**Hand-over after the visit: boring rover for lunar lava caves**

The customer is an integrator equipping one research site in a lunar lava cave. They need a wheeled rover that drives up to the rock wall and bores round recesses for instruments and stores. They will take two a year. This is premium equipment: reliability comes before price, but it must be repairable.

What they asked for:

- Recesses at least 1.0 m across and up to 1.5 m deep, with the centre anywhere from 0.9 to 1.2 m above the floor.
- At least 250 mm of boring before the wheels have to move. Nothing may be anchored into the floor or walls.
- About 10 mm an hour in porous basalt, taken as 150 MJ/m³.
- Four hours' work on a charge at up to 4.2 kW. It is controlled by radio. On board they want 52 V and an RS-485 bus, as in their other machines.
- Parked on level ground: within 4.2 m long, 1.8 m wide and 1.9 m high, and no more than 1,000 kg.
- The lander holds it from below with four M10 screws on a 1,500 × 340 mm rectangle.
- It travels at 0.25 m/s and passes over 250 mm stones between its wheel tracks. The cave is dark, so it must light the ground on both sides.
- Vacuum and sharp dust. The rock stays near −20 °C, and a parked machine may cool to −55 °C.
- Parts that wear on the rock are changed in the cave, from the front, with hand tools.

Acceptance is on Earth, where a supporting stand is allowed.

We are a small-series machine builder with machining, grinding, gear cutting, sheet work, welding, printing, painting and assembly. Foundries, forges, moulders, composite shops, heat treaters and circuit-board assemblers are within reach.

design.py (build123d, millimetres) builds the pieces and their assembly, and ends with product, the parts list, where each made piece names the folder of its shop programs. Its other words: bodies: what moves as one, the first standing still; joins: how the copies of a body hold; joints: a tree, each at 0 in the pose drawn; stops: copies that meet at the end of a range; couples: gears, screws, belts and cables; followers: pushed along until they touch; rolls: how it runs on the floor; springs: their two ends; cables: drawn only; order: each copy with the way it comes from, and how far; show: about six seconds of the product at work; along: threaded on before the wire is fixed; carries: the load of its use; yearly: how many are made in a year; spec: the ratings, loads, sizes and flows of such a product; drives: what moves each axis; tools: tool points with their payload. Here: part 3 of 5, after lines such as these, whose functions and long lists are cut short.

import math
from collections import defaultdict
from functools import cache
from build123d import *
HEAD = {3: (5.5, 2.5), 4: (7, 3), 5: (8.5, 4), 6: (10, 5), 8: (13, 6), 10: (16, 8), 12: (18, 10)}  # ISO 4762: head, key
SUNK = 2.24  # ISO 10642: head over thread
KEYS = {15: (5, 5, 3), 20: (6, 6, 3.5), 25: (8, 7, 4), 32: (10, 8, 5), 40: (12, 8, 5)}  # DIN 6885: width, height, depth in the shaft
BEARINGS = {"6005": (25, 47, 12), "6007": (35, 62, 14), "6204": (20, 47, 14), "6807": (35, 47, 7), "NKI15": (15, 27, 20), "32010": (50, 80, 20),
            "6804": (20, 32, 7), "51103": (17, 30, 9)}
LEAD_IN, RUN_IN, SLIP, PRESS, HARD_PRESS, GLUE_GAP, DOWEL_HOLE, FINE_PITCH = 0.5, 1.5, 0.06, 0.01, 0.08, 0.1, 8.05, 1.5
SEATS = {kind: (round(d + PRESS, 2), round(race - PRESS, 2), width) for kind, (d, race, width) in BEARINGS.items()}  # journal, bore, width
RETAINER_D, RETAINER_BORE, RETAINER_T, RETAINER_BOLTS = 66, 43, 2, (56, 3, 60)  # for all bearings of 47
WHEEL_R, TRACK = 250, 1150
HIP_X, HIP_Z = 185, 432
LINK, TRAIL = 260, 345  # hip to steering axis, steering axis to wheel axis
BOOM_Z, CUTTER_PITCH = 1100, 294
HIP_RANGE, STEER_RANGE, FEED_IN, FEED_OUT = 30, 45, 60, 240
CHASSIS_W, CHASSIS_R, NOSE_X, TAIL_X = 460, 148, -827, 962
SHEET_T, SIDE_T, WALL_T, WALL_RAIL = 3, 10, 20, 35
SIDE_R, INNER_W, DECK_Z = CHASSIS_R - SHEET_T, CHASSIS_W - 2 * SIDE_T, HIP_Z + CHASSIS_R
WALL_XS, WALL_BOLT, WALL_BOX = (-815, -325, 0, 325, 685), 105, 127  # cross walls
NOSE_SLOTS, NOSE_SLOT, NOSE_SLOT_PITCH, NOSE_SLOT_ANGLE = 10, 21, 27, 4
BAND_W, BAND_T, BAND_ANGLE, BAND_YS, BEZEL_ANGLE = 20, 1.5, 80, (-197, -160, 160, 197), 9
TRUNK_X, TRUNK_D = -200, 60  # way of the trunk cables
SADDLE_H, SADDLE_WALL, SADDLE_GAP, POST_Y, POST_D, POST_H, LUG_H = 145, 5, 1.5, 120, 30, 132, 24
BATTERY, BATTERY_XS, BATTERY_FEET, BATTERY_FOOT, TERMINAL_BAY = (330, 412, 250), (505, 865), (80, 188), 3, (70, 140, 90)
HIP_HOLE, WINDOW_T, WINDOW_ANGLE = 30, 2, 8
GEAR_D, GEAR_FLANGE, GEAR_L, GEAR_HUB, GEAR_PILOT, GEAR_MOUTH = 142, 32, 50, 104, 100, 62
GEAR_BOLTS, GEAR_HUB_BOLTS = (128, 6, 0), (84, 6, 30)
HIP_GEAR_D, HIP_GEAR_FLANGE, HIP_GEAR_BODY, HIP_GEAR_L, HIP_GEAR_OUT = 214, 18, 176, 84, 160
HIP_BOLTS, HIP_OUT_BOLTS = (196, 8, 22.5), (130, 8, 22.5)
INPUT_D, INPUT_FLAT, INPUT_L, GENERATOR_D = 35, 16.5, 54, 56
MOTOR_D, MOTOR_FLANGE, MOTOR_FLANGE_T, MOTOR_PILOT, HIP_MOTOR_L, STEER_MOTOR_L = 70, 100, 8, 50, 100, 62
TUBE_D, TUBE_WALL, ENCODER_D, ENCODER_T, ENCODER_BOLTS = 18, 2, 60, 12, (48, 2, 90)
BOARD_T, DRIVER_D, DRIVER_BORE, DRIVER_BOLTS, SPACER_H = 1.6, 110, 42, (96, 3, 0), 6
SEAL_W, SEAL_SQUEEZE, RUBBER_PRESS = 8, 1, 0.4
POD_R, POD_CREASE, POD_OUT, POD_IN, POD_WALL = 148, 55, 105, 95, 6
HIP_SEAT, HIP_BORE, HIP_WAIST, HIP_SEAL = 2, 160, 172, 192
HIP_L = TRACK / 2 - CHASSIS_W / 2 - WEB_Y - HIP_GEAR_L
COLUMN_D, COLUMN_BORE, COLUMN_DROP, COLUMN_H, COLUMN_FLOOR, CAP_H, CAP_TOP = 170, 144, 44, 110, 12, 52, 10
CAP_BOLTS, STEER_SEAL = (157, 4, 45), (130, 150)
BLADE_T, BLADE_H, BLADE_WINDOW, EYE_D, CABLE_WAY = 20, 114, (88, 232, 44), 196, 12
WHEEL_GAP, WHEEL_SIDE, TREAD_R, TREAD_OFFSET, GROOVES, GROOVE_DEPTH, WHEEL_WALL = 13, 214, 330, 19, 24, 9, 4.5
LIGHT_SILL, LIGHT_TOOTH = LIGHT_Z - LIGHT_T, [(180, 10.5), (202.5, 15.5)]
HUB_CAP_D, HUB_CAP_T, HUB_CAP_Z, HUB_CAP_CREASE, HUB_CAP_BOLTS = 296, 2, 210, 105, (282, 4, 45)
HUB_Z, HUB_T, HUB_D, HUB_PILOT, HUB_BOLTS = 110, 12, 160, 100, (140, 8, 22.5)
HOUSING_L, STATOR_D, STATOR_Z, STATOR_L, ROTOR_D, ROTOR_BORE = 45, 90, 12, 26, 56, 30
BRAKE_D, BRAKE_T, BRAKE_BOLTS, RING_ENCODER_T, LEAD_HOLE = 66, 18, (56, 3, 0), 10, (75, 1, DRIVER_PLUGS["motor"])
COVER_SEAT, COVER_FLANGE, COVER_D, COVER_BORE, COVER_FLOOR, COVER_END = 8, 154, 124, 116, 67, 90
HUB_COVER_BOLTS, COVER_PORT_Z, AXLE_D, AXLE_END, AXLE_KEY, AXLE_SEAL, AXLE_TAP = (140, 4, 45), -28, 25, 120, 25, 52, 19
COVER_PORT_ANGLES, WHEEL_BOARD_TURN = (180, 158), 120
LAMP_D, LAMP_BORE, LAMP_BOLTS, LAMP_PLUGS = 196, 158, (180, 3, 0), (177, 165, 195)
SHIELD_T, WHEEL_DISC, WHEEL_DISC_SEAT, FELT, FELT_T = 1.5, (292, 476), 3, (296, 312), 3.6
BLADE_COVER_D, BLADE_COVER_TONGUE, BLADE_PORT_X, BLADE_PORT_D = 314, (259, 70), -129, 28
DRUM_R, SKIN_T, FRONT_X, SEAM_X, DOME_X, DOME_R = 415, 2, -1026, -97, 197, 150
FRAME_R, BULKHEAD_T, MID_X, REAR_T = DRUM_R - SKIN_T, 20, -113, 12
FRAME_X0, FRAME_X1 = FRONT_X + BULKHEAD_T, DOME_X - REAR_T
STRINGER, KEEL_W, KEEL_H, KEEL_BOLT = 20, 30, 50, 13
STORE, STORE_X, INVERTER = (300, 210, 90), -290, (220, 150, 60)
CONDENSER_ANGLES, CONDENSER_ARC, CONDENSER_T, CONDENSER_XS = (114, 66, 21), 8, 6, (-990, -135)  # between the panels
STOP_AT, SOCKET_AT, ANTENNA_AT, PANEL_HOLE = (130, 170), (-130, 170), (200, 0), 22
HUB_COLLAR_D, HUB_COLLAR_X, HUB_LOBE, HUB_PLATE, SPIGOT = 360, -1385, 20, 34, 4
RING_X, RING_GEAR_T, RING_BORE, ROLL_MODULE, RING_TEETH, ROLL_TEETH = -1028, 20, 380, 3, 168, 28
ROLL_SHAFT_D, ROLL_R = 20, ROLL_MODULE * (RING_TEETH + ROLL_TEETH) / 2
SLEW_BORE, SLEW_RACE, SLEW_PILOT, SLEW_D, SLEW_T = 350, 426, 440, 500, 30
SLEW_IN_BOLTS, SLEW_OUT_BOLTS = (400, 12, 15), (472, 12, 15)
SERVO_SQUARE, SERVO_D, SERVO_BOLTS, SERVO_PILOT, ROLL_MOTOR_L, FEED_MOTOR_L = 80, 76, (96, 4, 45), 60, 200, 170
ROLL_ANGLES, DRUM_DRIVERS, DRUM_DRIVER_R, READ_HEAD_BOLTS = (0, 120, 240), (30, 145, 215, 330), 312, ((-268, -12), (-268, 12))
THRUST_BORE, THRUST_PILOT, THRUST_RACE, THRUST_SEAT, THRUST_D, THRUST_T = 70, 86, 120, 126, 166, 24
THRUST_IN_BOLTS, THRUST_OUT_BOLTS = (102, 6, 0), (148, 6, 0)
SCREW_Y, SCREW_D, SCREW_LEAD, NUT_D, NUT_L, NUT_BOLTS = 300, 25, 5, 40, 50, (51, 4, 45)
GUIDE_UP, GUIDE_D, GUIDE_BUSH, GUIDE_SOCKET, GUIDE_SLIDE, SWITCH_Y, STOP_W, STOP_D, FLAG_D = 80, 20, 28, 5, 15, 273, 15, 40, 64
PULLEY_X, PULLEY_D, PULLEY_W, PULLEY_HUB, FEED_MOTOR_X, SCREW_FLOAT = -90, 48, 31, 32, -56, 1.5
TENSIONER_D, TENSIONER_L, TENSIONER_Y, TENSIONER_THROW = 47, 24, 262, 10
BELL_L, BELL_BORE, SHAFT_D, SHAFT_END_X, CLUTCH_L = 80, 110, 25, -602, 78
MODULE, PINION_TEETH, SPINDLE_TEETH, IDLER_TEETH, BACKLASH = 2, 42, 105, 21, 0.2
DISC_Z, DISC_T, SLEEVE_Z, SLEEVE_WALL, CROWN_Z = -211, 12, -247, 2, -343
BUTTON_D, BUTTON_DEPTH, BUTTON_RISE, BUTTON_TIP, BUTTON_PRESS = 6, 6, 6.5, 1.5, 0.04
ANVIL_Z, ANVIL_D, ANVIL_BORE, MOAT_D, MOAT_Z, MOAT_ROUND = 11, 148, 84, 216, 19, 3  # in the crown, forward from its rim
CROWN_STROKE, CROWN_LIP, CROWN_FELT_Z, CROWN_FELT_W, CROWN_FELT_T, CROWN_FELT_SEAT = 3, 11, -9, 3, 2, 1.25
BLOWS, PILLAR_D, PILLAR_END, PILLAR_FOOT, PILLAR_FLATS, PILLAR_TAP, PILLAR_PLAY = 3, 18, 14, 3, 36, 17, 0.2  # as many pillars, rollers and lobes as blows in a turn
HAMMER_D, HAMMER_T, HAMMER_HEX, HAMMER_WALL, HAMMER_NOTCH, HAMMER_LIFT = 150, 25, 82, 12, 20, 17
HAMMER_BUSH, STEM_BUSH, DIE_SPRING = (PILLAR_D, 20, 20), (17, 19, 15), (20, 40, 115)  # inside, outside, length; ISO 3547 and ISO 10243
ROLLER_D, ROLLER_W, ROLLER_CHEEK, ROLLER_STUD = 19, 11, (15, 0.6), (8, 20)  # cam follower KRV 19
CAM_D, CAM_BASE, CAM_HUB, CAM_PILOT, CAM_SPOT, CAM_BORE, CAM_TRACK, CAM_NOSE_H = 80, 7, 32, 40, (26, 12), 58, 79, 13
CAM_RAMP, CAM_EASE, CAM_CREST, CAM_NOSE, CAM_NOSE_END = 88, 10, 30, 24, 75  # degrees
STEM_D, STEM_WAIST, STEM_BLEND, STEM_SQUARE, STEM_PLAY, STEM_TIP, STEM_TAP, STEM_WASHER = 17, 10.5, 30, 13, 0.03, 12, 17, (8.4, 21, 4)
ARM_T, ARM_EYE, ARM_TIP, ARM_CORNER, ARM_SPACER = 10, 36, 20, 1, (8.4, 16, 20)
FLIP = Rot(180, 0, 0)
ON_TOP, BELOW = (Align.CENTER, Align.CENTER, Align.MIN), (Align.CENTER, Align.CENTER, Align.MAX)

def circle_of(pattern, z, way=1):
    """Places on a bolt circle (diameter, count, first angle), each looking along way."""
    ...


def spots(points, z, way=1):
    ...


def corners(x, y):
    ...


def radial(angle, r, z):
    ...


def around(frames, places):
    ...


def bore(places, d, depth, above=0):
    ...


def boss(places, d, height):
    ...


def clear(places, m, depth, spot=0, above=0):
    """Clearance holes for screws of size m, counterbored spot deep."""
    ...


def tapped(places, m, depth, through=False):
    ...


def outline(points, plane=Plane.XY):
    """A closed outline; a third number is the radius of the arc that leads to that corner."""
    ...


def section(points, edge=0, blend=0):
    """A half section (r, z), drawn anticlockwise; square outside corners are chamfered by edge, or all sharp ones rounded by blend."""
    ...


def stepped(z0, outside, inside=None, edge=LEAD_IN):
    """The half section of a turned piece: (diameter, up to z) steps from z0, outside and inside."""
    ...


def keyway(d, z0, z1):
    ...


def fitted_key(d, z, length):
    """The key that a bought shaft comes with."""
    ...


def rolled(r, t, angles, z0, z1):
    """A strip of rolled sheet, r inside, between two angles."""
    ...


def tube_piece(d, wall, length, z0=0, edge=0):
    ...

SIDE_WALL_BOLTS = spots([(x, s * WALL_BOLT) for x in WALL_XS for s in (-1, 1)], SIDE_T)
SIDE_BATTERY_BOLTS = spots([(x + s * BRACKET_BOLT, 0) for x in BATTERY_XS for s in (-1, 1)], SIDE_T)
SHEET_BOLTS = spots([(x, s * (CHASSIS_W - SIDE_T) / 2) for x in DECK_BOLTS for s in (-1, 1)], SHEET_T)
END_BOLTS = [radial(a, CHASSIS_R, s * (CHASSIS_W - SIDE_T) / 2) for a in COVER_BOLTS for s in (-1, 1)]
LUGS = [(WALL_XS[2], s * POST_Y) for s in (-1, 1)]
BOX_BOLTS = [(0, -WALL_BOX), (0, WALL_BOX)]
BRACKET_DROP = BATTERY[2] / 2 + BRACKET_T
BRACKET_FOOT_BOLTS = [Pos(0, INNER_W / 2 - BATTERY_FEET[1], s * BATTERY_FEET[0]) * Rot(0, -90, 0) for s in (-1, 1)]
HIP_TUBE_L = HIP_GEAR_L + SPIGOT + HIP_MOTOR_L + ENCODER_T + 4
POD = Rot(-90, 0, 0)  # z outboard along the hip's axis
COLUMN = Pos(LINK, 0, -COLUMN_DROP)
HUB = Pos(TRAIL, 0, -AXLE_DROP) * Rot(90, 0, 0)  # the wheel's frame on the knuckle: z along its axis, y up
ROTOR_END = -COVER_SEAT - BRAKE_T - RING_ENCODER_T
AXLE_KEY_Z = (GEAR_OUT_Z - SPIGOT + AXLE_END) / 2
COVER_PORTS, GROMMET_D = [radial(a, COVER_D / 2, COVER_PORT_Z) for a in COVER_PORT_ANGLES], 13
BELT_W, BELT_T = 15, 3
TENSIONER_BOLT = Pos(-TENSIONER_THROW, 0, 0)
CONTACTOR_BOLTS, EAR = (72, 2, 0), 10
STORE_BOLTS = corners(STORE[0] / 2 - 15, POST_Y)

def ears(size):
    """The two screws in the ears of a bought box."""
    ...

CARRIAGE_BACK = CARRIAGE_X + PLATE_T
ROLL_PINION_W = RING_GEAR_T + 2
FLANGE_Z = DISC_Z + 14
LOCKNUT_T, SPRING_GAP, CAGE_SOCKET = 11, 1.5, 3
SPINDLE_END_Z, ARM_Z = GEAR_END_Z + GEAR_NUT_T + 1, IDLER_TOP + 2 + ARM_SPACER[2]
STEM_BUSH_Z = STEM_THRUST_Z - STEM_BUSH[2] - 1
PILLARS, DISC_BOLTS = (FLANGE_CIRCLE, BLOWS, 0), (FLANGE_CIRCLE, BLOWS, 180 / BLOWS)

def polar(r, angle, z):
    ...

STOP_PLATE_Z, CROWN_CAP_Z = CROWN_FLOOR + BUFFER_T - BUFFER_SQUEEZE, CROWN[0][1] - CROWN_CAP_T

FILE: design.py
# ================================================================ hammers
# A hammer turns with its cutter on three pillars. Its rollers climb a standing cam against three die springs and drop off the crests, and it strikes the crown.
# The cam's stem runs back through the spindle to an arm on the carrier. It is a torsion bar: past a crest the rollers twist the cam aside, and the hammer falls freely.
HAMMER_Z, SPRING_SEAT_Z, PILLAR_TIP_Z = CROWN_Z - ANVIL_Z, DISC_Z - DISC_T - PILLAR_FOOT, CROWN_Z - STOP_PLATE_Z
CAM_CLEAR = CROWN_STROKE + 0.5  # under the rollers, while the hammer lies on the crown
CAM_Z, CAM_H = HAMMER_Z + (HAMMER_T - ROLLER_D) / 2 - CAM_CLEAR, CAM_CLEAR + HAMMER_LIFT
SPRING_FITTED = SPRING_SEAT_Z - HAMMER_Z - HAMMER_T
CAM_SEAT, CAM_FRONT = CAM_SPOT[1] - CAM_BASE, -CAM_BASE - BEARINGS["6804"][2]
STEM_SQUARES = (CAM_Z + CAM_SEAT + 0.5, CAM_Z + CAM_H), (ARM_Z + ARM_T - 0.5, ARM_Z)  # end and shoulder
STEM_WAIST_ENDS, ARM_L = (CAM_Z + CAM_H + 4, STEM_BUSH_Z - 2), (CUTTER_PITCH - MODULE * IDLER_TEETH) / 2
PILLAR_SHANK_Z, PILLAR_STUD_Z = DISC_Z - 3, FLANGE_Z - 1
PILLAR_JOURNALS = (PILLAR_END, (PILLAR_TIP_Z, HAMMER_Z)), (PILLAR_D, (HAMMER_Z, SPRING_SEAT_Z - 10))
ROLLERS = [radial(DISC_BOLTS[2] + 360 * k / BLOWS, HAMMER_HEX / 2, HAMMER_T / 2) for k in range(BLOWS)]


def pillar_section(stock=0):
    return stepped(PILLAR_TIP_Z, [*[(d + stock, z) for d, (_, z) in PILLAR_JOURNALS], (DIE_SPRING[0] - 0.5, SPRING_SEAT_Z), (DIE_SPRING[1], DISC_Z - DISC_T),
                                  (PILLAR_END - 0.02, PILLAR_SHANK_Z), (10, PILLAR_STUD_Z)], edge=0.3)


def make_pillar():
    """Its stud screws into the spindle's flange, and its foot seats the spring."""
    with BuildPart() as pillar:
        revolve(pillar_section(), Axis.Z)
        with Locations(*[(0, s * PILLAR_FLATS, SPRING_SEAT_Z) for s in (-1, 1)]):
            Box(PILLAR_FLATS, PILLAR_FLATS, PILLAR_FOOT, align=ON_TOP, mode=Mode.SUBTRACT)
        tapped([Pos(0, 0, PILLAR_TIP_Z) * FLIP], 8, PILLAR_TAP)
    return pillar.part


def make_hammer():
    with BuildPart() as hammer:
        with BuildSketch():
            Circle(HAMMER_D / 2)
            with BuildSketch(mode=Mode.SUBTRACT) as way:
                RegularPolygon(HAMMER_HEX / 2, 6, major_radius=False, rotation=30)
                fillet(way.vertices(), 10)
            with PolarLocations(HAMMER_HEX / 2 + HAMMER_WALL, BLOWS, DISC_BOLTS[2]):
                RectangleRounded(HAMMER_D / 2, HAMMER_NOTCH, 2, align=(Align.MIN, Align.CENTER), mode=Mode.SUBTRACT)
        extrude(amount=HAMMER_T)
        bore(circle_of(PILLARS, HAMMER_T), HAMMER_BUSH[1], HAMMER_BUSH[2])
        bore(circle_of(PILLARS, HAMMER_T), PILLAR_D + 0.5, HAMMER_T)
        bore(around(ROLLERS, [FLIP]), ROLLER_STUD[0], HAMMER_WALL)
    return hammer.part


def cam_rise(angle):
    """How high a roller stands over the cam's floor so many degrees before the crest, and how much it climbs in a radian."""
    if angle < 0:
        turn = math.asin(-angle / CAM_NOSE)
        return CAM_H - CAM_NOSE_H * (1 - math.cos(turn)), -CAM_NOSE_H * math.tan(turn) / math.radians(CAM_NOSE)
    foot = DIE_SPRING[2] - SPRING_FITTED - CAM_CLEAR  # how far the springs are pressed at the ramp's foot
    crest, run = foot + CAM_H, math.hypot(angle, CAM_EASE)
    work = (crest**2 - foot**2) / (math.hypot(CAM_RAMP, CAM_EASE) - CAM_EASE)
    pressed = math.sqrt(crest**2 - work * (run - CAM_EASE))
    return pressed - foot, math.degrees(work * angle / run / pressed / 2)


def nose_angles(step):
    return [-CAM_NOSE * math.sin(math.radians(turn)) for turn in range(0, CAM_NOSE_END + 1, step)]


def cam_line(angle):
    """The line on which that roller touches the ramp: its two ends, each with the ramp's normal."""
    (rise, climb), ends = cam_rise(angle), []
    for rim in (CAM_BORE / 2, CAM_TRACK / 2):
        r = math.sqrt((rim**2 - climb**2 + math.sqrt((rim**2 + climb**2) ** 2 - (ROLLER_D * climb) ** 2)) / 2)  # along the roller's axis
        normal = polar(climb, -angle - 90, r).normalized()
        ends.append((polar(r, -angle, rise + ROLLER_D / 2) - normal * ROLLER_D / 2, normal))
    return ends


def cam_lobe():
    """One lobe, its crest on +x: the ramp flattens as the springs' force grows, so that the stem's torque stays level, and the rollers run off an elliptic nose."""
    with BuildPart() as lobe:
        for angles in (range(0, CAM_RAMP + 1, 4), nose_angles(15)):
            lines = [[end for end, _ in cam_line(angle)] for angle in angles]
            loft([Face(Wire.make_polygon([a, b, (b.X, b.Y, 0), (a.X, a.Y, 0)])) for a, b in lines])
    return lobe.part


def cam_section(top, stock=0):
    """Its pilot holds the bearing that steadies it on the stop plate."""
    return stepped(CAM_FRONT, [(CAM_PILOT, -CAM_BASE), (CAM_D, 0), (top, CAM_H)], [(SEATS["6804"][1] - stock, -CAM_BASE), (CAM_SPOT[0], CAM_SEAT), (STEM_SQUARE - 0.5, CAM_H)], edge=0)


def hammer_cam(way):
    """The cam for rollers that run anticlockwise (1) or clockwise (-1), z from its floor."""
    lobe = cam_lobe() if way > 0 else mirror(cam_lobe(), Plane.XZ)
    with BuildPart() as cam:
        revolve(cam_section(CAM_HUB), Axis.Z)
        with PolarLocations(0, BLOWS, CAM_CREST):
            add(lobe)
        Box(STEM_SQUARE, STEM_SQUARE, 2 * CAM_H, mode=Mode.SUBTRACT)
    return cam.part


def make_hammer_cam():
    return hammer_cam(1)


def make_mirrored_hammer_cam():
    return hammer_cam(-1)


def stem_waist(stock=0):
    """The corners (r, z, radius) of the waist, from front to rear."""
    (z0, z1), r, waist = STEM_WAIST_ENDS, (STEM_D + stock) / 2, (STEM_WAIST + stock) / 2
    run = math.sqrt(STEM_BLEND**2 - (STEM_BLEND - r + waist) ** 2)
    return [(r, z0), (waist, z0 + run, STEM_BLEND), (waist, z1 - run), (r, z1, STEM_BLEND)]


def stem_section(waist, r=STEM_D / 2):
    (front, _), (rear, _) = STEM_SQUARES
    return section([(0, front), (STEM_TIP / 2, front), (r, front + 1), *waist, (r, rear - 1), (STEM_TIP / 2, rear), (0, rear)])


def make_cam_stem():
    """A shot-peened torsion bar; its screws clamp cam and arm against the shoulders of its squares."""
    (front, _), (rear, _) = STEM_SQUARES
    with BuildPart() as stem:
        revolve(stem_section(stem_waist()), Axis.Z)
        for end, shoulder in STEM_SQUARES:
            with BuildSketch(Plane.XY.offset(shoulder)):
                Circle(STEM_D)
                Rectangle(STEM_SQUARE - STEM_PLAY, STEM_SQUARE - STEM_PLAY, mode=Mode.SUBTRACT)
            extrude(amount=end - shoulder, mode=Mode.SUBTRACT)
        tapped([Pos(0, 0, front) * FLIP, Pos(0, 0, rear)], 8, STEM_TAP)
    return stem.part


def make_stem_arm():
    """It holds the stem from turning, and passes the springs' pull to the thrust bearing."""
    eye, tip = ARM_EYE / 2, ARM_TIP / 2
    lean = math.degrees(math.acos((eye - tip) / ARM_L))
    (x0, y0, _), (x1, y1, _) = polar(eye, lean, 0), polar(tip, lean, 0) + (ARM_L, 0)
    with BuildPart() as arm:
        extrude(outline([(x0, -y0, -eye), (x1, -y1), (x1, y1, -tip), (x0, y0), (-eye, 0, -eye)]), ARM_T)
        with BuildSketch():
            RectangleRounded(STEM_SQUARE, STEM_SQUARE, ARM_CORNER)
        extrude(amount=ARM_T, mode=Mode.SUBTRACT)
        clear([Pos(ARM_L, 0, ARM_T)], 8, ARM_T)
    return arm.part


# ================================================================ bought parts
PLAY = 0.2  # between the parts of a bought unit


def socket(m, top, key, depth):
    with BuildSketch(Plane.XY.offset(top)) as hexagon:
        RegularPolygon(key / 2, 6, major_radius=False)
    extrude(hexagon.sketch, -depth, mode=Mode.SUBTRACT)


def shank(m, length):
    tip = min(0.12 * m, 0.6)
    return [(0, -length), (m / 2 - tip, -length), (m / 2, tip - length)]


def make_screw(m, length):
    head, key = HEAD[m]
    with BuildPart() as screw:
        revolve(section([*shank(m, length), (m / 2, 0), (head / 2, 0), (head / 2, 0.9 * m), (0.45 * head, m), (0, m)]), Axis.Z)
        socket(m, m, key, 0.55 * m)
    return screw.part


def make_sunk_screw(m, length):
    with BuildPart() as screw:
        revolve(section([*shank(m, length), (m / 2, -(SUNK - 1) * m / 2), (SUNK * m / 2, 0), (0, 0)]), Axis.Z)
        socket(m, 0, 0.6 * m, 0.44 * m)
    return screw.part


def make_button_screw(m, length):
    with BuildPart() as screw:
        revolve(section([*shank(m, length), (m / 2, 0), (0.95 * m, 0), (0.95 * m, 0.08 * m), (0.39 * m, 0.55 * m, -m), (0, 0.55 * m)]), Axis.Z)
        socket(m, 0.55 * m, 0.62 * m, 0.33 * m)
    return screw.part

def make_stud(m, length):
    with BuildPart() as stud:
        revolve(section([*shank(m, length), (m / 2, 0), (0, 0)]), Axis.Z)
    return stud.part


def make_set_screw(m, length):
    with BuildPart() as screw:
        add(make_stud(m, length))
        socket(m, 0, m / 2, 0.65 * m)
    return screw.part


def make_nut(m, flats, height):
    with BuildPart() as nut:
        with BuildSketch():
            RegularPolygon(flats / 2, 6, major_radius=False)
            Circle(m / 2, mode=Mode.SUBTRACT)
        extrude(amount=height)
    return nut.part


def make_dowel(d, length):
    with BuildPart() as dowel:
        revolve(stepped(0, [(d + PRESS, length)], edge=0.1 * d), Axis.Z)
    return dowel.part


def make_ring(inside, outside, width):
    """A seal, washer, spacer or collar."""
    return tube_piece(outside, (outside - inside) / 2, width)


def make_seal(shaft, seat, width=SEAL_W, squeeze=SEAL_SQUEEZE):
    """As sold: larger than its seat, and smaller than its shaft."""
    return make_ring(shaft - 2 * squeeze, seat + RUBBER_PRESS, width)


def make_grommet(hole, cable):
    with BuildPart() as grommet:
        revolve(stepped(-7, [(hole + RUBBER_PRESS, 0), (hole + 4, 3)], cable), Axis.Z)
    return grommet.part


def make_window():
    half = NOSE_SLOTS * NOSE_SLOT_PITCH / 2 + 10
    return rolled(SIDE_R - WINDOW_T, WINDOW_T, (NOSE_SLOT_ANGLE - WINDOW_ANGLE, NOSE_SLOT_ANGLE + WINDOW_ANGLE), -half, half)


def make_locknut(d, face, outside, width):
    with BuildPart() as nut:
        revolve(stepped(0, [(face, width / 5), (outside, width)], d), Axis.Z)
        with PolarLocations(outside / 2, 4):
            Box(5, 6, width, align=ON_TOP, mode=Mode.SUBTRACT)
    return nut.part


def make_preload_spring():
    """A disc spring, drawn 0.4 higher than its gap."""
    inside, outside, t, height = BEARINGS["32010"][0] / 2 + 0.1, 29, 1.25, SPRING_GAP + 0.4
    with BuildPart() as spring:
        revolve(section([(inside, 0), (outside, height - t), (outside, height), (inside, t)]), Axis.Z)
    return spring.part


def make_key(d, length):
    width, height, _ = KEYS[d]
    with BuildPart() as key:
        with BuildSketch(Plane.YZ):
            SlotOverall(length, width, rotation=90)
        extrude(amount=height)
    return key.part


def make_inner_ring(kind):
    d, outside, width = BEARINGS[kind]
    return make_ring(d, d + 0.32 * (outside - d), width)


def make_outer_ring(kind):
    d, outside, width = BEARINGS[kind]
    race, shield = outside - 0.32 * (outside - d), d + 0.32 * (outside - d) + 0.1
    with BuildPart() as ring:
        revolve(stepped(0, [(outside, width)], [(race, 0.3), (shield, width - 0.3), (race, width)], edge=0), Axis.Z)
    return ring.part


def make_floating_ring(inner):
    """The 6007's inner ring with its row of balls, or the outer ring, which they hold."""
    (d, outside, width), (shoulder, balls), (z0, z1) = BEARINGS["6007"], (44, 56), (3, 11)
    with BuildPart() as ring:
        if inner:
            revolve(stepped(0, [(shoulder, z0), (balls, z1), (shoulder, width)], d, edge=0), Axis.Z)
        else:
            revolve(stepped(0, [(outside, width)], [(shoulder + PLAY, z0 - PLAY), (balls + PLAY, z1 + PLAY), (shoulder + PLAY, width)], edge=0), Axis.Z)
    return ring.part


def make_taper_ring(inner):
    """The cone with its rollers, wide end up, or the cup."""
    (d, outside, width), (narrow, wide) = BEARINGS["32010"], (62, 72)
    back, play = (d, 0) if inner else (outside, 0.1)
    with BuildPart() as ring:
        revolve(section([(back / 2, 0), ((narrow + play) / 2, 0), ((wide + play) / 2, width), (back / 2, width)]), Axis.Z)
    return ring.part


def flat(z0, z1, mode):
    """The flat of an input shaft: cut from the shaft, or standing in the bore."""
    with Locations((INPUT_FLAT, 0, z0)):
        Box(INPUT_D / 2 - INPUT_FLAT + 0.5, 14, z1 - z0, align=(Align.MIN, Align.CENTER, Align.MIN), mode=mode)


GENERATOR_Z, HIP_SPLIT = (2, GEAR_L - 6), INPUT_L - SPIGOT + 2
GEAR_THREADS = circle_of(GEAR_HUB_BOLTS, GEAR_L), 6, 14
HIP_CASE_THREADS, HIP_OUT_THREADS = (circle_of(GEAR_HUB_BOLTS, -SPIGOT, -1), 6, 16), (circle_of(HIP_OUT_BOLTS, HIP_GEAR_L), 10, 20)


def make_generator(end):
    with BuildPart() as generator:
        revolve(stepped(GENERATOR_Z[0], [(GENERATOR_D, end)], INPUT_D, edge=0), Axis.Z)
        flat(GENERATOR_Z[0], end, Mode.ADD)
    return generator.part


def make_gear_flange(hole):
    with BuildPart() as flange:
        revolve(stepped(-3, [(GEAR_PILOT, 0), (GEAR_D, GEAR_FLANGE)], [(hole, GENERATOR_Z[0] - PLAY), (GENERATOR_D + PLAY, 10), (GEAR_HUB + PLAY, 18 - PLAY),
                                                                      (GEAR_HUB + 8 + PLAY, 24 + PLAY), (GEAR_HUB + PLAY, GEAR_FLANGE)], edge=0), Axis.Z)
        clear(circle_of(GEAR_BOLTS, GEAR_FLANGE), 6, GEAR_FLANGE)
    return flange.part


def make_gear_hub():
    with BuildPart() as hub:
        revolve(stepped(10 + PLAY, [(GEAR_HUB, 18), (GEAR_HUB + 8, 24), (GEAR_HUB, GEAR_L)],
                        [(GENERATOR_D + PLAY, GENERATOR_Z[1] + PLAY), (INPUT_D + 2, GEAR_L - SPIGOT - 0.5), (GEAR_MOUTH, GEAR_L)], edge=0), Axis.Z)
        tapped(*GEAR_THREADS)
    return hub.part


def make_hip_gear_case():
    with BuildPart() as case:
        revolve(stepped(-SPIGOT, [(HIP_BORE - SLIP, 0), (HIP_GEAR_D, HIP_GEAR_FLANGE), (HIP_GEAR_BODY, HIP_GEAR_L - 6)],
                        [(MOTOR_PILOT + SLIP, 0.5), (INPUT_D + 2, GENERATOR_Z[0] - PLAY), (GENERATOR_D + PLAY, HIP_SPLIT),
                         (HIP_GEAR_OUT + PLAY, 62 - PLAY), (HIP_GEAR_OUT + 8 + PLAY, 70 + PLAY), (HIP_GEAR_OUT + PLAY, HIP_GEAR_L - 6)], edge=0), Axis.Z)
        clear(circle_of(HIP_BOLTS, HIP_GEAR_FLANGE), 8, HIP_GEAR_FLANGE)
        tapped(*HIP_CASE_THREADS)
    return case.part


def make_hip_gear_output():
    with BuildPart() as output:
        revolve(stepped(HIP_SPLIT + PLAY, [(HIP_GEAR_OUT, 62), (HIP_GEAR_OUT + 8, 70), (HIP_GEAR_OUT, HIP_GEAR_L)], TUBE_D + GLUE_GAP, edge=0), Axis.Z)
        tapped(*HIP_OUT_THREADS)
    return output.part


def motor_threads(length):
    return circle_of(ENCODER_BOLTS, -length, -1), 3, 10


def make_joint_motor(length):
    with BuildPart() as case:
        revolve(stepped(-length, [(MOTOR_D, -MOTOR_FLANGE_T), (MOTOR_FLANGE, 0), (MOTOR_PILOT, SPIGOT)],
                        [(TUBE_D + 2, -20 - PLAY), (INPUT_D + 6 + PLAY, -10 + PLAY), (INPUT_D + PLAY, SPIGOT)], edge=0), Axis.Z)
        clear(circle_of(GEAR_HUB_BOLTS, 0), 6, MOTOR_FLANGE_T)
        tapped(*motor_threads(length))
    return case.part


def make_joint_motor_shaft():
    with BuildPart() as shaft:
        revolve(stepped(-20, [(INPUT_D + 6, -10), (INPUT_D - SLIP, INPUT_L)], TUBE_D + 2, edge=0), Axis.Z)
        flat(SPIGOT + 1, INPUT_L, Mode.SUBTRACT)
    return shaft.part


def make_disc_case(d, width, hub, disc, bolts):
    """The standing part of a brake or an encoder."""
    with BuildPart() as case:
        revolve(stepped(0, [(d, width)], [(hub + PLAY, width / 2 - 1 - PLAY), (disc + PLAY, width / 2 + 1 + PLAY), (hub + PLAY, width)], edge=0), Axis.Z)
        clear(circle_of(bolts, width), 3, width)
    return case.part


def make_disc(hole, width, hub, disc):
    with BuildPart() as part:
        revolve(stepped(0.5, [(hub, width / 2 - 1), (disc, width / 2 + 1), (hub, width - 0.5)], hole, edge=0), Axis.Z)
        if hole == INPUT_D:
            flat(0.5, width - 0.5, Mode.ADD)
    return part.part


def make_slewing_ring(inner):
    race = [(SLEW_RACE, 10), (SLEW_RACE + 14, 20), (SLEW_RACE, SLEW_T)]
    with BuildPart() as ring:
        if inner:
            revolve(stepped(0, race, SLEW_BORE, edge=0), Axis.Z)
        else:
            revolve(stepped(-SPIGOT, [(SLEW_PILOT - SLIP, 0), (SLEW_D, SLEW_T)],
                            [(SLEW_RACE + 4, 2), (SLEW_RACE + PLAY, 10 - PLAY), (SLEW_RACE + 14 + PLAY, 20 + PLAY), (SLEW_RACE + PLAY, SLEW_T)], edge=0), Axis.Z)
        clear(circle_of(SLEW_IN_BOLTS if inner else SLEW_OUT_BOLTS, SLEW_T), 10, SLEW_T)
    return ring.part


THRUST_IN_THREADS, THRUST_OUT_THREADS = (circle_of(THRUST_IN_BOLTS, 0, -1), 8, 17), (circle_of(THRUST_OUT_BOLTS, THRUST_T), 8, 18)


def make_thrust_ring(inner):
    with BuildPart() as ring:
        if inner:
            revolve(stepped(-3, [(THRUST_PILOT - SLIP, 0), (THRUST_RACE, 8), (THRUST_RACE + 10, 16), (THRUST_RACE, THRUST_T - 1)], THRUST_BORE, edge=0), Axis.Z)
        else:
            revolve(stepped(1, [(THRUST_D, THRUST_T), (THRUST_SEAT - SLIP, THRUST_T + 3)],
                            [(THRUST_RACE + PLAY, 8 - PLAY), (THRUST_RACE + 10 + PLAY, 16 + PLAY), (THRUST_RACE + PLAY, THRUST_T + 3)], edge=0), Axis.Z)
        tapped(*(THRUST_IN_THREADS if inner else THRUST_OUT_THREADS))
    return ring.part


def make_servo(length, pilot):
    """The case of a gearmotor with a square flange."""
    with BuildPart() as case:
        Box(SERVO_SQUARE, SERVO_SQUARE, 10, align=ON_TOP)
        revolve(stepped(-pilot, [*[(SERVO_PILOT - SLIP, 0)] * bool(pilot), (SERVO_D, 0.45 * length), (SERVO_D - 8, 0.5 * length), (SERVO_D - 2, length)], edge=0), Axis.Z)
        revolve(stepped(-pilot, [(26 + PLAY, 24 - PLAY), (36 + PLAY, 34 + PLAY)], edge=0), Axis.Z, mode=Mode.SUBTRACT)
        clear(circle_of(SERVO_BOLTS, 10), 6, 10)
    return case.part


ROLL_PINION_Z = RING_X + 1 - FRAME_X0
ROLL_SHAFT_THREADS = [Pos(0, 0, ROLL_PINION_Z - ROLL_PINION_W + 0.5) * FLIP], 8, 19


def make_roll_motor_shaft():
    with BuildPart() as shaft:
        revolve(stepped(ROLL_PINION_Z - ROLL_PINION_W + 0.5, [(ROLL_SHAFT_D - 0.02, ROLL_PINION_Z), (26, 24), (36, 34)], edge=0), Axis.Z)
        fitted_key(ROLL_SHAFT_D, ROLL_PINION_Z - ROLL_PINION_W / 2, 18)
        tapped(*ROLL_SHAFT_THREADS)
    return shaft.part


SCREW_TAIL = FEED_MOTOR_X + 28


def make_feed_motor_sleeve():
    with BuildPart() as sleeve:
        revolve(stepped(0, [(26, 24), (36, 34)], [(15, 30), (0, 34)], edge=0), Axis.Z)
        keyway(15, 0, 30)
    return sleeve.part


def make_ball_screw():
    """The rear bearing takes the thrust; the front journal floats in its bearing."""
    journal, _, width = SEATS["6204"]
    with BuildPart() as screw:
        revolve(stepped(-width, [(journal - 3 * PRESS, SCREW_FLOAT), (SCREW_D, MID_X - FRAME_X0), (journal, PULLEY_X - FRAME_X0), (15 - 2 * PRESS, SCREW_TAIL - FRAME_X0)], edge=0.3), Axis.Z)
        fitted_key(15, (PULLEY_X + SCREW_TAIL) / 2 - FRAME_X0, SCREW_TAIL - PULLEY_X - 4)
    return screw.part


def make_ball_nut():
    with BuildPart() as nut:
        revolve(stepped(-NUT_L, [(NUT_D - 0.02, 0), (62, 10)], SCREW_D + PLAY), Axis.Z)
        clear(circle_of(NUT_BOLTS, 10), 6, 10)
    return nut.part


GUIDE_FLANGE = 5


def make_guide_bush():
    with BuildPart() as bush:
        revolve(stepped(-NUT_L, [(GUIDE_BUSH + HARD_PRESS, 0), (GUIDE_BUSH + 8, GUIDE_FLANGE)], GUIDE_D + 2 * HARD_PRESS), Axis.Z)
    return bush.part


PULLEY_SCREW = radial(90, PULLEY_HUB / 2, PULLEY_W - 5)
PULLEY_THREADS = [PULLEY_SCREW], 5, (PULLEY_HUB - 15) / 2


def make_pulley():
    with BuildPart() as pulley:
        revolve(stepped(0, [(PULLEY_D + 7, 2), (PULLEY_D, 4 + BELT_W), (PULLEY_D + 7, 6 + BELT_W), (PULLEY_HUB, PULLEY_W)], 15, edge=0), Axis.Z)
        keyway(15, 0, PULLEY_W)
        bore([PULLEY_SCREW], 5, PULLEY_HUB / 2)
    return pulley.part


def make_belt():
    with BuildPart() as belt:
        with BuildSketch(Plane.XY.offset(3)):
            SlotCenterToCenter(2 * SCREW_Y, PULLEY_D + 2 * BELT_T, rotation=90)
            SlotCenterToCenter(2 * SCREW_Y, PULLEY_D, rotation=90, mode=Mode.SUBTRACT)
        extrude(amount=BELT_W)
    return belt.part


def make_tensioner(roller):
    """A roller on an eccentric hub, drawn backed off."""
    with BuildPart() as tensioner:
        if roller:
            revolve(stepped(4, [(TENSIONER_D, TENSIONER_L - 1)], [(34 + PLAY, 10 - PLAY), (38 + PLAY, 17 + PLAY), (34 + PLAY, TENSIONER_L - 1)], edge=0), Axis.Z)
        else:
            revolve(stepped(0, [(34, 10), (38, 17), (34, TENSIONER_L)], edge=0), Axis.Z)
            clear([TENSIONER_BOLT * Pos(0, 0, TENSIONER_L)], 8, TENSIONER_L)
    return tensioner.part


CUTTER_MOTOR_X, CUTTER_MOTOR_L, CUTTER_SHAFT_L, CLUTCH_HUB = CARRIAGE_BACK + BELL_L, 290, 42, 38


def make_clutch():
    with BuildPart() as clutch:
        revolve(stepped(-CLUTCH_HUB, [(56, -18), (92, 16), (60, CLUTCH_L - CLUTCH_HUB)], [(SHAFT_D, 0), (20, 4), (32, CLUTCH_L - CLUTCH_HUB)]), Axis.Z)
        keyway(SHAFT_D, -CLUTCH_HUB, 0)
        keyway(32, 4, CLUTCH_L - CLUTCH_HUB)
    return clutch.part


def make_cutter_motor():
    with BuildPart() as case:
        revolve(stepped(-SPIGOT, [(BELL_BORE - SLIP, 0), (THRUST_D, 14), (120, 110), (104, 122), (128, CUTTER_MOTOR_L - 30), (96, CUTTER_MOTOR_L)],
                        [(32 + PLAY, 30 - PLAY), (50 + PLAY, 45 + PLAY), (0, CUTTER_MOTOR_L)], edge=1), Axis.Z)
        clear(circle_of(THRUST_OUT_BOLTS, 14), 8, 14)
    return case.part


def make_cutter_motor_shaft():
    with BuildPart() as shaft:
        revolve(stepped(-CUTTER_SHAFT_L, [(32, 30), (50, 45)], edge=0), Axis.Z)
        fitted_key(32, -24, 30)
    return shaft.part


SCALE_Z = (SLEW_T - 8, SLEW_T + 18)


def make_read_head():
    reach, foot = SLEW_BORE / 2 + 1, -READ_HEAD_BOLTS[0][0]
    with BuildPart() as head:
        extrude(outline([(-foot - 12, 0), (-foot + 10, 0), (-foot + 10, SLEW_T + 13), (-reach - 11, SLEW_T + 13), (-reach - 11, SLEW_T + 4), (-reach, SLEW_T + 4), (-reach, SLEW_T + 20),
                         (-foot - 12, SLEW_T + 20)], Plane.XZ), 20, both=True)
        clear(spots(READ_HEAD_BOLTS, SLEW_T + 20), 6, SLEW_T + 20)
    return head.part


BATTERY_THREADS = spots(corners(*BATTERY_FEET), 0, -1), 8, 18


def make_battery():
    """It touches the chassis only with its four feet; its plugs lie in a bay at each end, open from below."""
    with BuildPart() as module:
        with Locations((0, 0, BATTERY_FOOT)):
            Box(*BATTERY[:2], BATTERY[2] - BATTERY_FOOT, align=ON_TOP)
        chamfer(edges(), 7)
        with Locations(*[(s * BATTERY[0] / 2, 0, 0) for s in (-1, 1)]):
            Box(2 * TERMINAL_BAY[0], *TERMINAL_BAY[1:], align=ON_TOP, mode=Mode.SUBTRACT)
        boss(spots(corners(*BATTERY_FEET), 0), 20, BATTERY_FOOT)
        tapped(*BATTERY_THREADS)
    return module.part


def make_box(size):
    """A case with an ear on each side."""
    with BuildPart() as box:
        with BuildSketch():
            RectangleRounded(*size[:2], 6)
        extrude(amount=size[2])
        Box(2 * EAR, size[1] + 4 * EAR, 5, align=ON_TOP)
        clear(spots(ears(size), 5), 5, 5)
    return box.part


STORE_THREADS = spots(ears(INVERTER), STORE[2]), 5, 14


def make_heat_store():
    with BuildPart() as store:
        Box(*STORE, align=ON_TOP)
        Box(STORE[0], 2 * POST_Y + KEEL_W, 8, align=ON_TOP)
        clear(spots(STORE_BOLTS, 8), 6, 8)
        tapped(*STORE_THREADS)
    return store.part


def make_condenser():
    return rolled(FRAME_R - CONDENSER_T, CONDENSER_T, (-CONDENSER_ARC / 2, CONDENSER_ARC / 2), *CONDENSER_XS)


STUD_X, STUD_Z = 14, 70


def make_contactor():
    with BuildPart() as contactor:
        with BuildSketch():
            SlotCenterToCenter(CONTACTOR_BOLTS[0], 16)
        extrude(amount=5)
        boss([Pos()], 56, STUD_Z - 12)
        boss(spots([(-STUD_X, 0), (STUD_X, 0)], 0), 10, STUD_Z)
        clear(circle_of(CONTACTOR_BOLTS, 5), 5, 5)
    return contactor.part


CAMERA_DEPTH, CAMERA_UP = 125, 10


def make_camera():
    with BuildPart() as camera:
        Box(60, 2 * WALL_BOX + 24, 5, align=ON_TOP)
        with Locations((0, CAMERA_UP, 0)):
            Box(260, 56, CAMERA_DEPTH, align=ON_TOP)
            boss(spots([(k * NOSE_SLOT_PITCH, 0) for k in (-3.5, -0.5, 3.5)], CAMERA_DEPTH), 18, 6)
        clear(spots(BOX_BOLTS, 5), 6, 5)
    return camera.part


JUNCTION = (120, 100, 50)


def make_junction_box():
    with BuildPart() as box:
        Box(40, 2 * WALL_BOX + 24, 5, align=ON_TOP)
        Box(*JUNCTION, align=ON_TOP)
        clear(spots(BOX_BOLTS, 5), 6, 5)
    return box.part


def make_panel_fitting(*head):
    """A stop button, charging socket or antenna for a 22 mm hole; head: its (diameter, up to z) steps."""
    with BuildPart() as fitting:
        revolve(stepped(-34, [(18, -14), (PANEL_HOLE, 0), *head], edge=1), Axis.Z)
    return fitting.part


def make_button():
    """The hammer drives its round diamond point into the rock, which chips."""
    r, side = (BUTTON_D + BUTTON_PRESS) / 2, BUTTON_TIP * math.sqrt(0.5)
    blend = BUTTON_RISE - BUTTON_TIP + side
    with BuildPart() as button:
        revolve(section([(0, -BUTTON_DEPTH), (r, -BUTTON_DEPTH), (r, blend + side - r), (side, blend), (0, BUTTON_RISE, -BUTTON_TIP)], LEAD_IN), Axis.Z)
    return button.part


def make_plain_bush(shaft, seat, length):
    """As pressed in."""
    return make_ring(shaft + SLIP, seat + 3 * PRESS, length)


def make_thrust_washer(shaft):
    """The 51103's shaft washer with its balls, or its housing washer."""
    (d, outside, width), t = BEARINGS["51103"], 3
    return tube_piece(outside - 0.4, (outside - 0.4 - d) / 2, width - t, t) if shaft else make_ring(d + 1, outside, t)


def make_roller_stud():
    """z from the face that it is screwed against."""
    (d, length), (cheek, t) = ROLLER_STUD, ROLLER_CHEEK
    with BuildPart() as stud:
        revolve(stepped(-ROLLER_W - 2 * t, [(cheek, -ROLLER_W - t), (cheek - 3, -t), (cheek, 0), (d, length)], edge=0), Axis.Z)
        socket(d, 4 - ROLLER_W - 2 * t, 4, 4)
    return stud.part


def make_roller():
    cheek, t = ROLLER_CHEEK
    return tube_piece(ROLLER_D, (ROLLER_D - cheek + 3 - 0.1) / 2, ROLLER_W - 0.1, 0.05 - ROLLER_W - t, 0.3)


def hammer_height(way):
    """How far the cam holds the hammer off the crown as drawn: the outer pair has just struck, and the inner pair strikes next."""
    before = way * (CAM_CREST - DISC_BOLTS[2]) % (360 / BLOWS)
    return max(0, cam_rise(before)[0] - CAM_CLEAR)


def make_die_spring(way):
    return make_ring(*DIE_SPRING[:2], SPRING_FITTED - hammer_height(way))


# ================================================================ where each copy goes, in the order of assembly
PLACES, BODIES, JOINS, ORDER = defaultdict(list), defaultdict(list), [], []
JOINTS, COUPLES, DRIVES, STOPS, WHEELS = [], [], [], [], []
FOLLOWERS, SPRINGS = [], []
UP, DOWN, ALONG_X, HERE = Vector(0, 0, 1), Vector(0, 0, -1), Vector(1, 0, 0), Pos()


def lift(z):
    return Pos(0, 0, z)


def numbers(vector):
    return [round(v, 4) + 0 for v in vector]


def point(frame, *xyz):
    return numbers((frame * Pos(*xyz)).position)


def heading(frame, way=UP):
    return numbers((frame * Pos(way)).position - frame.position)


class Bench:
    """A sub-assembly: the steps that build it in its own frame, on one body unless a step names another."""

    def __init__(self, name, frame, body):
        self.name, self.frame, self.body, self.steps = name, frame, body, []

    def step(self, names, way, travel, **more):
        self.steps.append({"put": names, **({"from": way, "travel": travel} if self.steps and not more else more)})

    def copy(self, piece, place, body=None):
        PLACES[piece].append(self.frame * place)
        BODIES[body or self.body].append(name := f"{piece}-{len(PLACES[piece])}")
        return name

    def put(self, piece, at=HERE, way=UP, travel=200, body=None, join=None):
        """One copy, or one at each of a list of places; join: (the copy or copies that it is joined to, how)."""
        names = [self.copy(piece, place, body) for place in (at if isinstance(at, list) else [at])]
        self.step(names, heading(self.frame, way), travel)
        if join:
            JOINS.extend([name, other, join[1]] for name, other in zip(names, join[0] if isinstance(join[0], list) else [join[0]] * len(names)))
        return names if isinstance(at, list) else names[0]

    def unit(self, parts, at=HERE, way=UP, travel=200):
        """The parts of one bought unit, each (piece, body) or (piece, body, its own turn)."""
        names = [self.copy(piece, at * (turn[0] if turn else HERE), body) for piece, body, *turn in parts]
        self.step(names, heading(self.frame, way), travel)
        return names

    def bearing(self, kind, at, way, inner, outer, seat, travel=150):
        rings = self.unit([(f"Bearing {kind} inner ring", inner), (f"Bearing {kind} outer ring", outer)], at, way, travel)
        JOINS.append([rings[1], seat, "press"])
        return rings[0]

    def screw(self, piece, places, body=None, sideways=0):
        travel, by_way = float(piece.split("x")[-1]) + 4, defaultdict(list)
        if sideways:
            for place in places:
                self.step([self.copy(piece, place, body)], None, None, path=[heading(self.frame * place, way) for way in (UP * travel, ALONG_X * sideways)])
            return
        for place in places:
            by_way[tuple(heading(self.frame * place))].append(self.copy(piece, place, body))
        for way, names in by_way.items():
            self.step(names, list(way), travel)

    def board(self, piece, at, bolts, travel=100):
        self.put("Board spacer", around([at], bolts), Vector(*heading(at)), 20)
        name = self.put(piece, at * lift(SPACER_H), Vector(*heading(at)), travel)
        self.screw("Screw M3x12", around([at * lift(SPACER_H + BOARD_T)], bolts))
        return name

    def retainer(self, at, travel=30, body=None):
        self.put("Bearing retainer", at, Vector(*heading(at)), travel, body)
        self.screw("Screw M3x10", around([at], circle_of(RETAINER_BOLTS, RETAINER_T)), body)

    def take(self, other, way=UP, travel=300):
        self.steps.append({"group": other.name, "steps": other.steps})
        self.steps.append({"put": ["@" + other.name], "from": heading(self.frame, way), "travel": travel})


def hinge(name, on, frame, moves=None, **more):
    JOINTS.append({"name": name, "type": "hinge", "on": on, "moves": moves or name, "at": point(frame, 0, 0, 0), "axis": heading(frame), **more})


def couple(follows, drive, ratio, between, **more):
    COUPLES.append({"follows": follows, "drive": drive, "ratio": ratio, "between": between, **more})


def drive(joint, by, rated, peak, speed, brake=True, **more):
    DRIVES.append({"joint": joint, "by": by, "rated": rated, "peak": peak, "speed": speed, "brake": brake, **more})


def side_frame(x, side):
    """On the chassis' middle plane, z pointing to that side."""
    return Pos(x, 0, HIP_Z) * Rot(-90 * side, 0, 0)


def wall_frame(x):
    return Plane((x, 0, HIP_Z), x_dir=(0, 1, 0), z_dir=(1, 0, 0)).location


BOOM = Plane((0, 0, BOOM_Z), x_dir=(0, 0, 1), z_dir=(1, 0, 0)).location
LEGS = {"front left": (-1, -1), "front right": (-1, 1), "rear left": (1, -1), "rear right": (1, 1)}
NOSE, TAIL = Pos(NOSE_X, 0, HIP_Z) * Rot(0, 0, 180) * Rot(90, 0, 0), Pos(TAIL_X, 0, HIP_Z) * Rot(90, 0, 0)
CAMERA, JUNCTION_AT = wall_frame(WALL_XS[0] - WALL_T / 2) * Rot(0, 180, 0), wall_frame(WALL_XS[2] - WALL_T / 2) * Rot(0, 180, 0)
REAR = BOOM * lift(DOME_X)
HIP_BOARD, STEER_BOARD, WHEEL_BOARD = lift(-SIDE_T) * FLIP, lift(COLUMN_H + CAP_H - CAP_TOP) * FLIP, lift(-COVER_FLOOR) * Rot(0, 0, WHEEL_BOARD_TURN)
LAMP_Z = BLADE_T / 2 + SHIELD_T
SWITCHES = [Pos(GUIDE_UP, -SWITCH_Y, CARRIAGE_BACK + GUIDE_FLANGE - 1), Pos(GUIDE_UP, SWITCH_Y, CARRIAGE_BACK - NUT_L + 1) * FLIP]  # by their cable ends


def hip_frame(leg):
    return side_frame(LEGS[leg][0] * HIP_X, LEGS[leg][1]) * lift(CHASSIS_W / 2)


def leg_frame(leg):
    sx, sy = LEGS[leg]
    return Pos(sx * HIP_X, sy * TRACK / 2, HIP_Z) * Rot(0, 0, 90 - 90 * sx)

def geared_joint(bench, joint, on, moves, size, motor_at, generator, tube, gear, ratio, length):
    """The gearmotor and the absolute encoder of a hip or a steering joint."""
    back = Vector(*heading(motor_at, DOWN))
    case, shaft = bench.unit([(f"{size} motor", on), (f"{size} motor shaft", joint + " input")], motor_at, back, 220)
    bench.screw("Screw M6x20" if size == "Hip" else "Screw M6x30", around([motor_at], circle_of(GEAR_HUB_BOLTS, -MOTOR_FLANGE_T, -1)), on)
    _, disc = bench.unit([("Joint encoder", on), ("Joint encoder disc", moves)], motor_at * lift(-length) * FLIP, back, 80)
    JOINS.append([disc, tube, "glue"])
    bench.screw("Screw M3x20", around([motor_at], circle_of(ENCODER_BOLTS, -length - ENCODER_T, -1)), on)
    hinge(joint + " input", on, bench.frame * motor_at)
    couple(joint + " input", joint, ratio, [generator, gear], unit=True)
    return [case, shaft]


def hip_drive(leg):
    joint, at = leg + " hip", lift(HIP_L)
    b = Bench(joint, hip_frame(leg), "chassis")
    _, output, generator = b.unit([("Hip gear case", "chassis"), ("Hip gear output", leg + " leg"), ("Hip gear generator", joint + " input")], at)
    tube = b.put("Hip tube", at * lift(HIP_GEAR_L - HIP_TUBE_L), UP, 220, leg + " leg", (output, "glue"))
    hinge(joint, "chassis", b.frame * at * lift(HIP_GEAR_L - 18), leg + " leg", range=[-HIP_RANGE, HIP_RANGE])
    drive(joint, geared_joint(b, joint, "chassis", leg + " leg", "Hip", at * lift(-SPIGOT), generator, tube, output, -120, HIP_MOTOR_L), 500, 1000, 2)
    b.put("Hip housing", HERE, DOWN, 230)
    b.screw("Screw M8x35", circle_of(HIP_BOLTS, HIP_L + HIP_GEAR_FLANGE))
    return b


def wheel_drive(leg, frame):
    """Motor, brake and encoder in their housing, and the cover with the axle."""
    fixed, wheel, rotor = leg + " knuckle", leg + " wheel", leg + " wheel rotor"
    motor = Bench(wheel + " motor", frame, fixed)
    housing = motor.put("Motor housing")
    ring = motor.bearing("6807", lift(4 - BEARINGS["6807"][2]), UP, rotor, fixed, housing)
    motor.retainer(lift(4), 60)
    shaft = motor.put("Rotor shaft", HERE, UP, 100, rotor, (ring, "press"))
    by = motor.unit([("Wheel stator", fixed), ("Wheel rotor", rotor)], lift(STATOR_Z), UP, 100)
    JOINS.extend([[by[0], housing, "glue"], [by[1], shaft, "glue"]])
    for piece, z in (("Wheel brake", -COVER_SEAT), ("Wheel encoder", -COVER_SEAT - BRAKE_T)):
        _, disc = motor.unit([(piece, fixed), (piece + " disc", rotor)], lift(z) * FLIP, DOWN, 60)
    JOINS.append([disc, shaft, "glue"])  # the encoder's disc; the brake's floats on the shaft's flat
    motor.screw("Screw M3x35", circle_of(BRAKE_BOLTS, ROTOR_END, -1))
    axle = Bench(wheel + " axle", frame, wheel)  # a sleeve on the inner ring presses the bearing up to the collar, so that its balls bear no force
    journal = axle.put("Axle")
    ring, _ = axle.unit([("Bearing 6007 inner ring", wheel), ("Bearing 6007 outer ring", fixed)], lift(-COVER_FLOOR - BEARINGS["6007"][2]), DOWN, 60)
    JOINS.append([journal, ring, "press"])
    cover = Bench(wheel + " cover", frame, fixed)
    shell = cover.put("Hub cover")
    cover.put("Axle seal", lift(-COVER_END), DOWN, 30, join=(shell, "press"))
    cover.take(axle, UP, 150)
    cover.board("Driver board", WHEEL_BOARD, circle_of(DRIVER_BOLTS, 0), 200)
    for piece, port in zip(("Grommet", "Small grommet"), COVER_PORTS):
        cover.put(piece, port, Vector(*heading(port)), 20, join=(shell, "press"))
    drive(wheel, by, 120, 250, 72)
    return motor, cover


def wheel_hub(leg, frame):
    fixed, wheel, rotor = leg + " knuckle", leg + " wheel", leg + " wheel rotor"
    b = Bench(leg + " hub", frame, fixed)
    knuckle = b.put("Knuckle", HUB.inverse())
    b.put("Knuckle grommet", radial(0, BLADE_WINDOW[0] - TRAIL, 0), ALONG_X, 20, join=(knuckle, "press"))
    motor, cover = wheel_drive(leg, frame)
    b.take(motor, UP, 100)
    _, output, generator = b.unit([("Wheel gear flange", fixed), ("Wheel gear hub", wheel), ("Wheel gear generator", rotor)], lift(HOUSING_L), UP, 80)
    b.screw("Screw M6x80", circle_of(GEAR_BOLTS, HOUSING_L + GEAR_FLANGE))
    b.take(cover, DOWN, 200)
    b.screw("Screw M6x20", circle_of(HUB_COVER_BOLTS, -COVER_SEAT - 10, -1))
    halves = []
    for side, way in ((HERE, UP), (FLIP, DOWN)):
        sheet = b.put("Blade cover", side * lift(BLADE_T / 2), way, 140)
        b.put("Blade grommet", side * Pos(BLADE_PORT_X, 0, LAMP_Z), way, 20, join=(sheet, "press"))
        b.put("Wheel felt", side * lift(LAMP_Z), way, 140, join=(sheet, "glue"))
        b.put("Lamp board", side * lift(LAMP_Z), way, 140)
        b.screw("Screw M3x10", around([side], circle_of(LAMP_BOLTS, LAMP_Z + BOARD_T)))
        key = side * Pos(AXLE_D / 2 - KEYS[AXLE_D][2], 0, AXLE_KEY_Z)
        b.step([b.copy(f"Key 8x{AXLE_KEY}", key, wheel)], None, None, path=[heading(frame * key, move) for move in (ALONG_X * 6, UP * 40)])
        b.put("Wheel flange", side, way, 50, wheel)
        if way == UP:
            b.screw("Screw M6x25", circle_of(GEAR_HUB_BOLTS, AXLE_END - 10), wheel)
        b.put("End washer", side * lift(AXLE_END), way, 20, wheel)
        b.screw("Screw M8x20", [side * lift(AXLE_END + 3)], wheel)
    for side, way in ((HERE, UP), (FLIP, DOWN)):
        half = Bench(f"{wheel} half {len(halves) + 1}", frame * side, wheel)
        halves.append(half.put("Wheel half"))
        half.put("Light ring", lift(LIGHT_SILL), DOWN, 160, join=(halves[-1], "glue"))
        half.put("Wheel disc", lift(WHEEL_GAP + WHEEL_DISC_SEAT - SHIELD_T), DOWN, 20, join=(halves[-1], "glue"))
        b.take(half, way, 140)
        b.screw("Screw M8x25", around([side], circle_of(HUB_BOLTS, HUB_Z + HUB_T)), wheel)
        b.put("Hub cap", side * lift(HUB_CAP_Z), way, 30, wheel)
        b.screw("Button screw M4x8", around([side], circle_of(HUB_CAP_BOLTS, HUB_CAP_Z + HUB_CAP_T)), wheel)
    hinge(wheel, fixed, frame)
    hinge(rotor, fixed, frame * lift(STATOR_Z))
    couple(rotor, wheel, -160, [generator, output], unit=True)
    WHEELS.append([wheel, *halves])
    return b, knuckle


def leg_with_wheel(leg):
    link, knuckle, joint = leg + " leg", leg + " knuckle", leg + " steering"
    frame, mirror_hand = leg_frame(leg) * COLUMN, math.prod(LEGS[leg]) < 0
    hinge(joint, link, frame * lift(-GEAR_L / 2), knuckle, range=[-STEER_RANGE, STEER_RANGE])
    hub, stem = wheel_hub(leg, frame * HUB)
    b = Bench(link, frame, link)
    b.steps = hub.steps
    flange, _, generator = b.unit([("Steering gear flange", knuckle), ("Steering gear hub", link), ("Steering gear generator", joint + " input")], lift(-GEAR_L), UP, 80)
    b.screw("Screw M6x45", circle_of(GEAR_BOLTS, GEAR_FLANGE - GEAR_L), knuckle)
    tube = b.put("Steering tube", lift(-GEAR_L - 3), UP, 80, knuckle, (flange, "glue"))
    b.put("Steering seal", lift(-1 - SEAL_W), UP, 120, knuckle, (stem, "press"))
    casting = b.put("Mirrored leg link" if mirror_hand else "Leg link", COLUMN.inverse(), UP, 320)
    drive(joint, geared_joint(b, joint, link, knuckle, "Steering", lift(COLUMN_FLOOR) * FLIP, generator, tube, flange, -161, STEER_MOTOR_L), 175, 450, 10)  # the reducer sets these ratings
    cap = Bench(link + " cap", frame, link)
    cap.put("Column cap", lift(COLUMN_H))
    cap.board("Driver board", STEER_BOARD, circle_of(DRIVER_BOLTS, 0))
    b.take(cap, UP, 40)
    b.screw("Screw M4x30", circle_of(CAP_BOLTS, COLUMN_H + 20))
    pod = COLUMN.inverse() * (Rot(90, 0, 0) if mirror_hand else POD)
    b.put("Hip seal", pod * lift(-POD_IN), Vector(*heading(pod, DOWN)), 30, join=(casting, "press"))
    return b


def chassis(rover):
    sides = [side_frame(0, s) * lift(INNER_W / 2) for s in (-1, 1)]
    plates = [rover.put("Chassis side", sides[0])]
    for x, piece, at in ((WALL_XS[0], "Camera unit", CAMERA), (WALL_XS[2], "Junction box", JUNCTION_AT)):
        wall = Bench(piece.lower(), HERE, "chassis")
        wall.put("Cross wall", wall_frame(x - WALL_T / 2))
        wall.put(piece, at, -ALONG_X, 30)
        wall.screw("Screw M6x20", around([at], spots(BOX_BOLTS, 5)))
        rover.take(wall, Vector(0, 1, 0), 100)
    rover.put("Cross wall", [wall_frame(x - WALL_T / 2) for x in (WALL_XS[1], *WALL_XS[3:])], Vector(0, 1, 0), 100)
    plates.append(rover.put("Chassis side", sides[1], Vector(0, 1, 0), 100))
    rover.screw("Sunk screw M8x25", around(sides, SIDE_WALL_BOLTS))
    for leg, (_, side) in LEGS.items():
        hip = Bench(leg, hip_frame(leg), "chassis")
        hip.steps = rover.steps
        hip.put("Hip grommet", HIP_BOARD, DOWN, 20, join=(plates[side > 0], "press"))
        hip.take(hip_drive(leg), UP, 60)
        hip.screw("Screw M8x25", circle_of(HIP_BOLTS, -SIDE_T, -1))
        hip.board("Driver board", HIP_BOARD, circle_of(DRIVER_BOLTS, 0))
    brackets = [Plane((x, s * INNER_W / 2, HIP_Z - BRACKET_DROP), x_dir=(0, 0, 1), z_dir=(s, 0, 0)).location for x in BATTERY_XS for s in (-1, 1)]
    rover.put("Battery bracket", brackets, UP, 300)
    rover.screw("Sunk screw M8x20", around(sides, SIDE_BATTERY_BOLTS))
    rover.put("Battery module", [Pos(x, 0, HIP_Z - BATTERY[2] / 2) for x in BATTERY_XS], UP, 300)  # in service it leaves through the belly, on its brackets and a jack
    rover.screw("Screw M8x25", around(brackets, BRACKET_FOOT_BOLTS))
    for piece, at, way in (("Belly", Pos(0, 0, HIP_Z - SIDE_R) * FLIP, DOWN), ("Deck", lift(HIP_Z + SIDE_R), UP)):
        sheet = rover.put(piece, at, way, 30)
        rover.screw("Button screw M4x12", around([at], SHEET_BOLTS))
    rover.put("Trunk grommet", Pos(TRUNK_X, 0, DECK_Z), UP, 20, join=(sheet, "press"))
    rover.put("Tail cover", TAIL, ALONG_X, 170)
    nose = Bench("nose", NOSE, "chassis")
    cover = nose.put("Nose cover")
    nose.put("Camera window", HERE, -ALONG_X, 30, join=(cover, "glue"))
    rover.take(nose, -ALONG_X, 170)
    rover.screw("Button screw M4x12", around([TAIL, NOSE], END_BOLTS))
    rover.put("Nose band", [NOSE * lift(y) for y in BAND_YS], -ALONG_X, 150, join=(cover, "glue"))
    rover.put("Nose bezel", NOSE, -ALONG_X, 30, join=(cover, "glue"))
    rover.put("Saddle", lift(DECK_Z), UP, 50)
    rover.screw("Screw M10x45", spots(LUGS, DECK_Z + LUG_H))
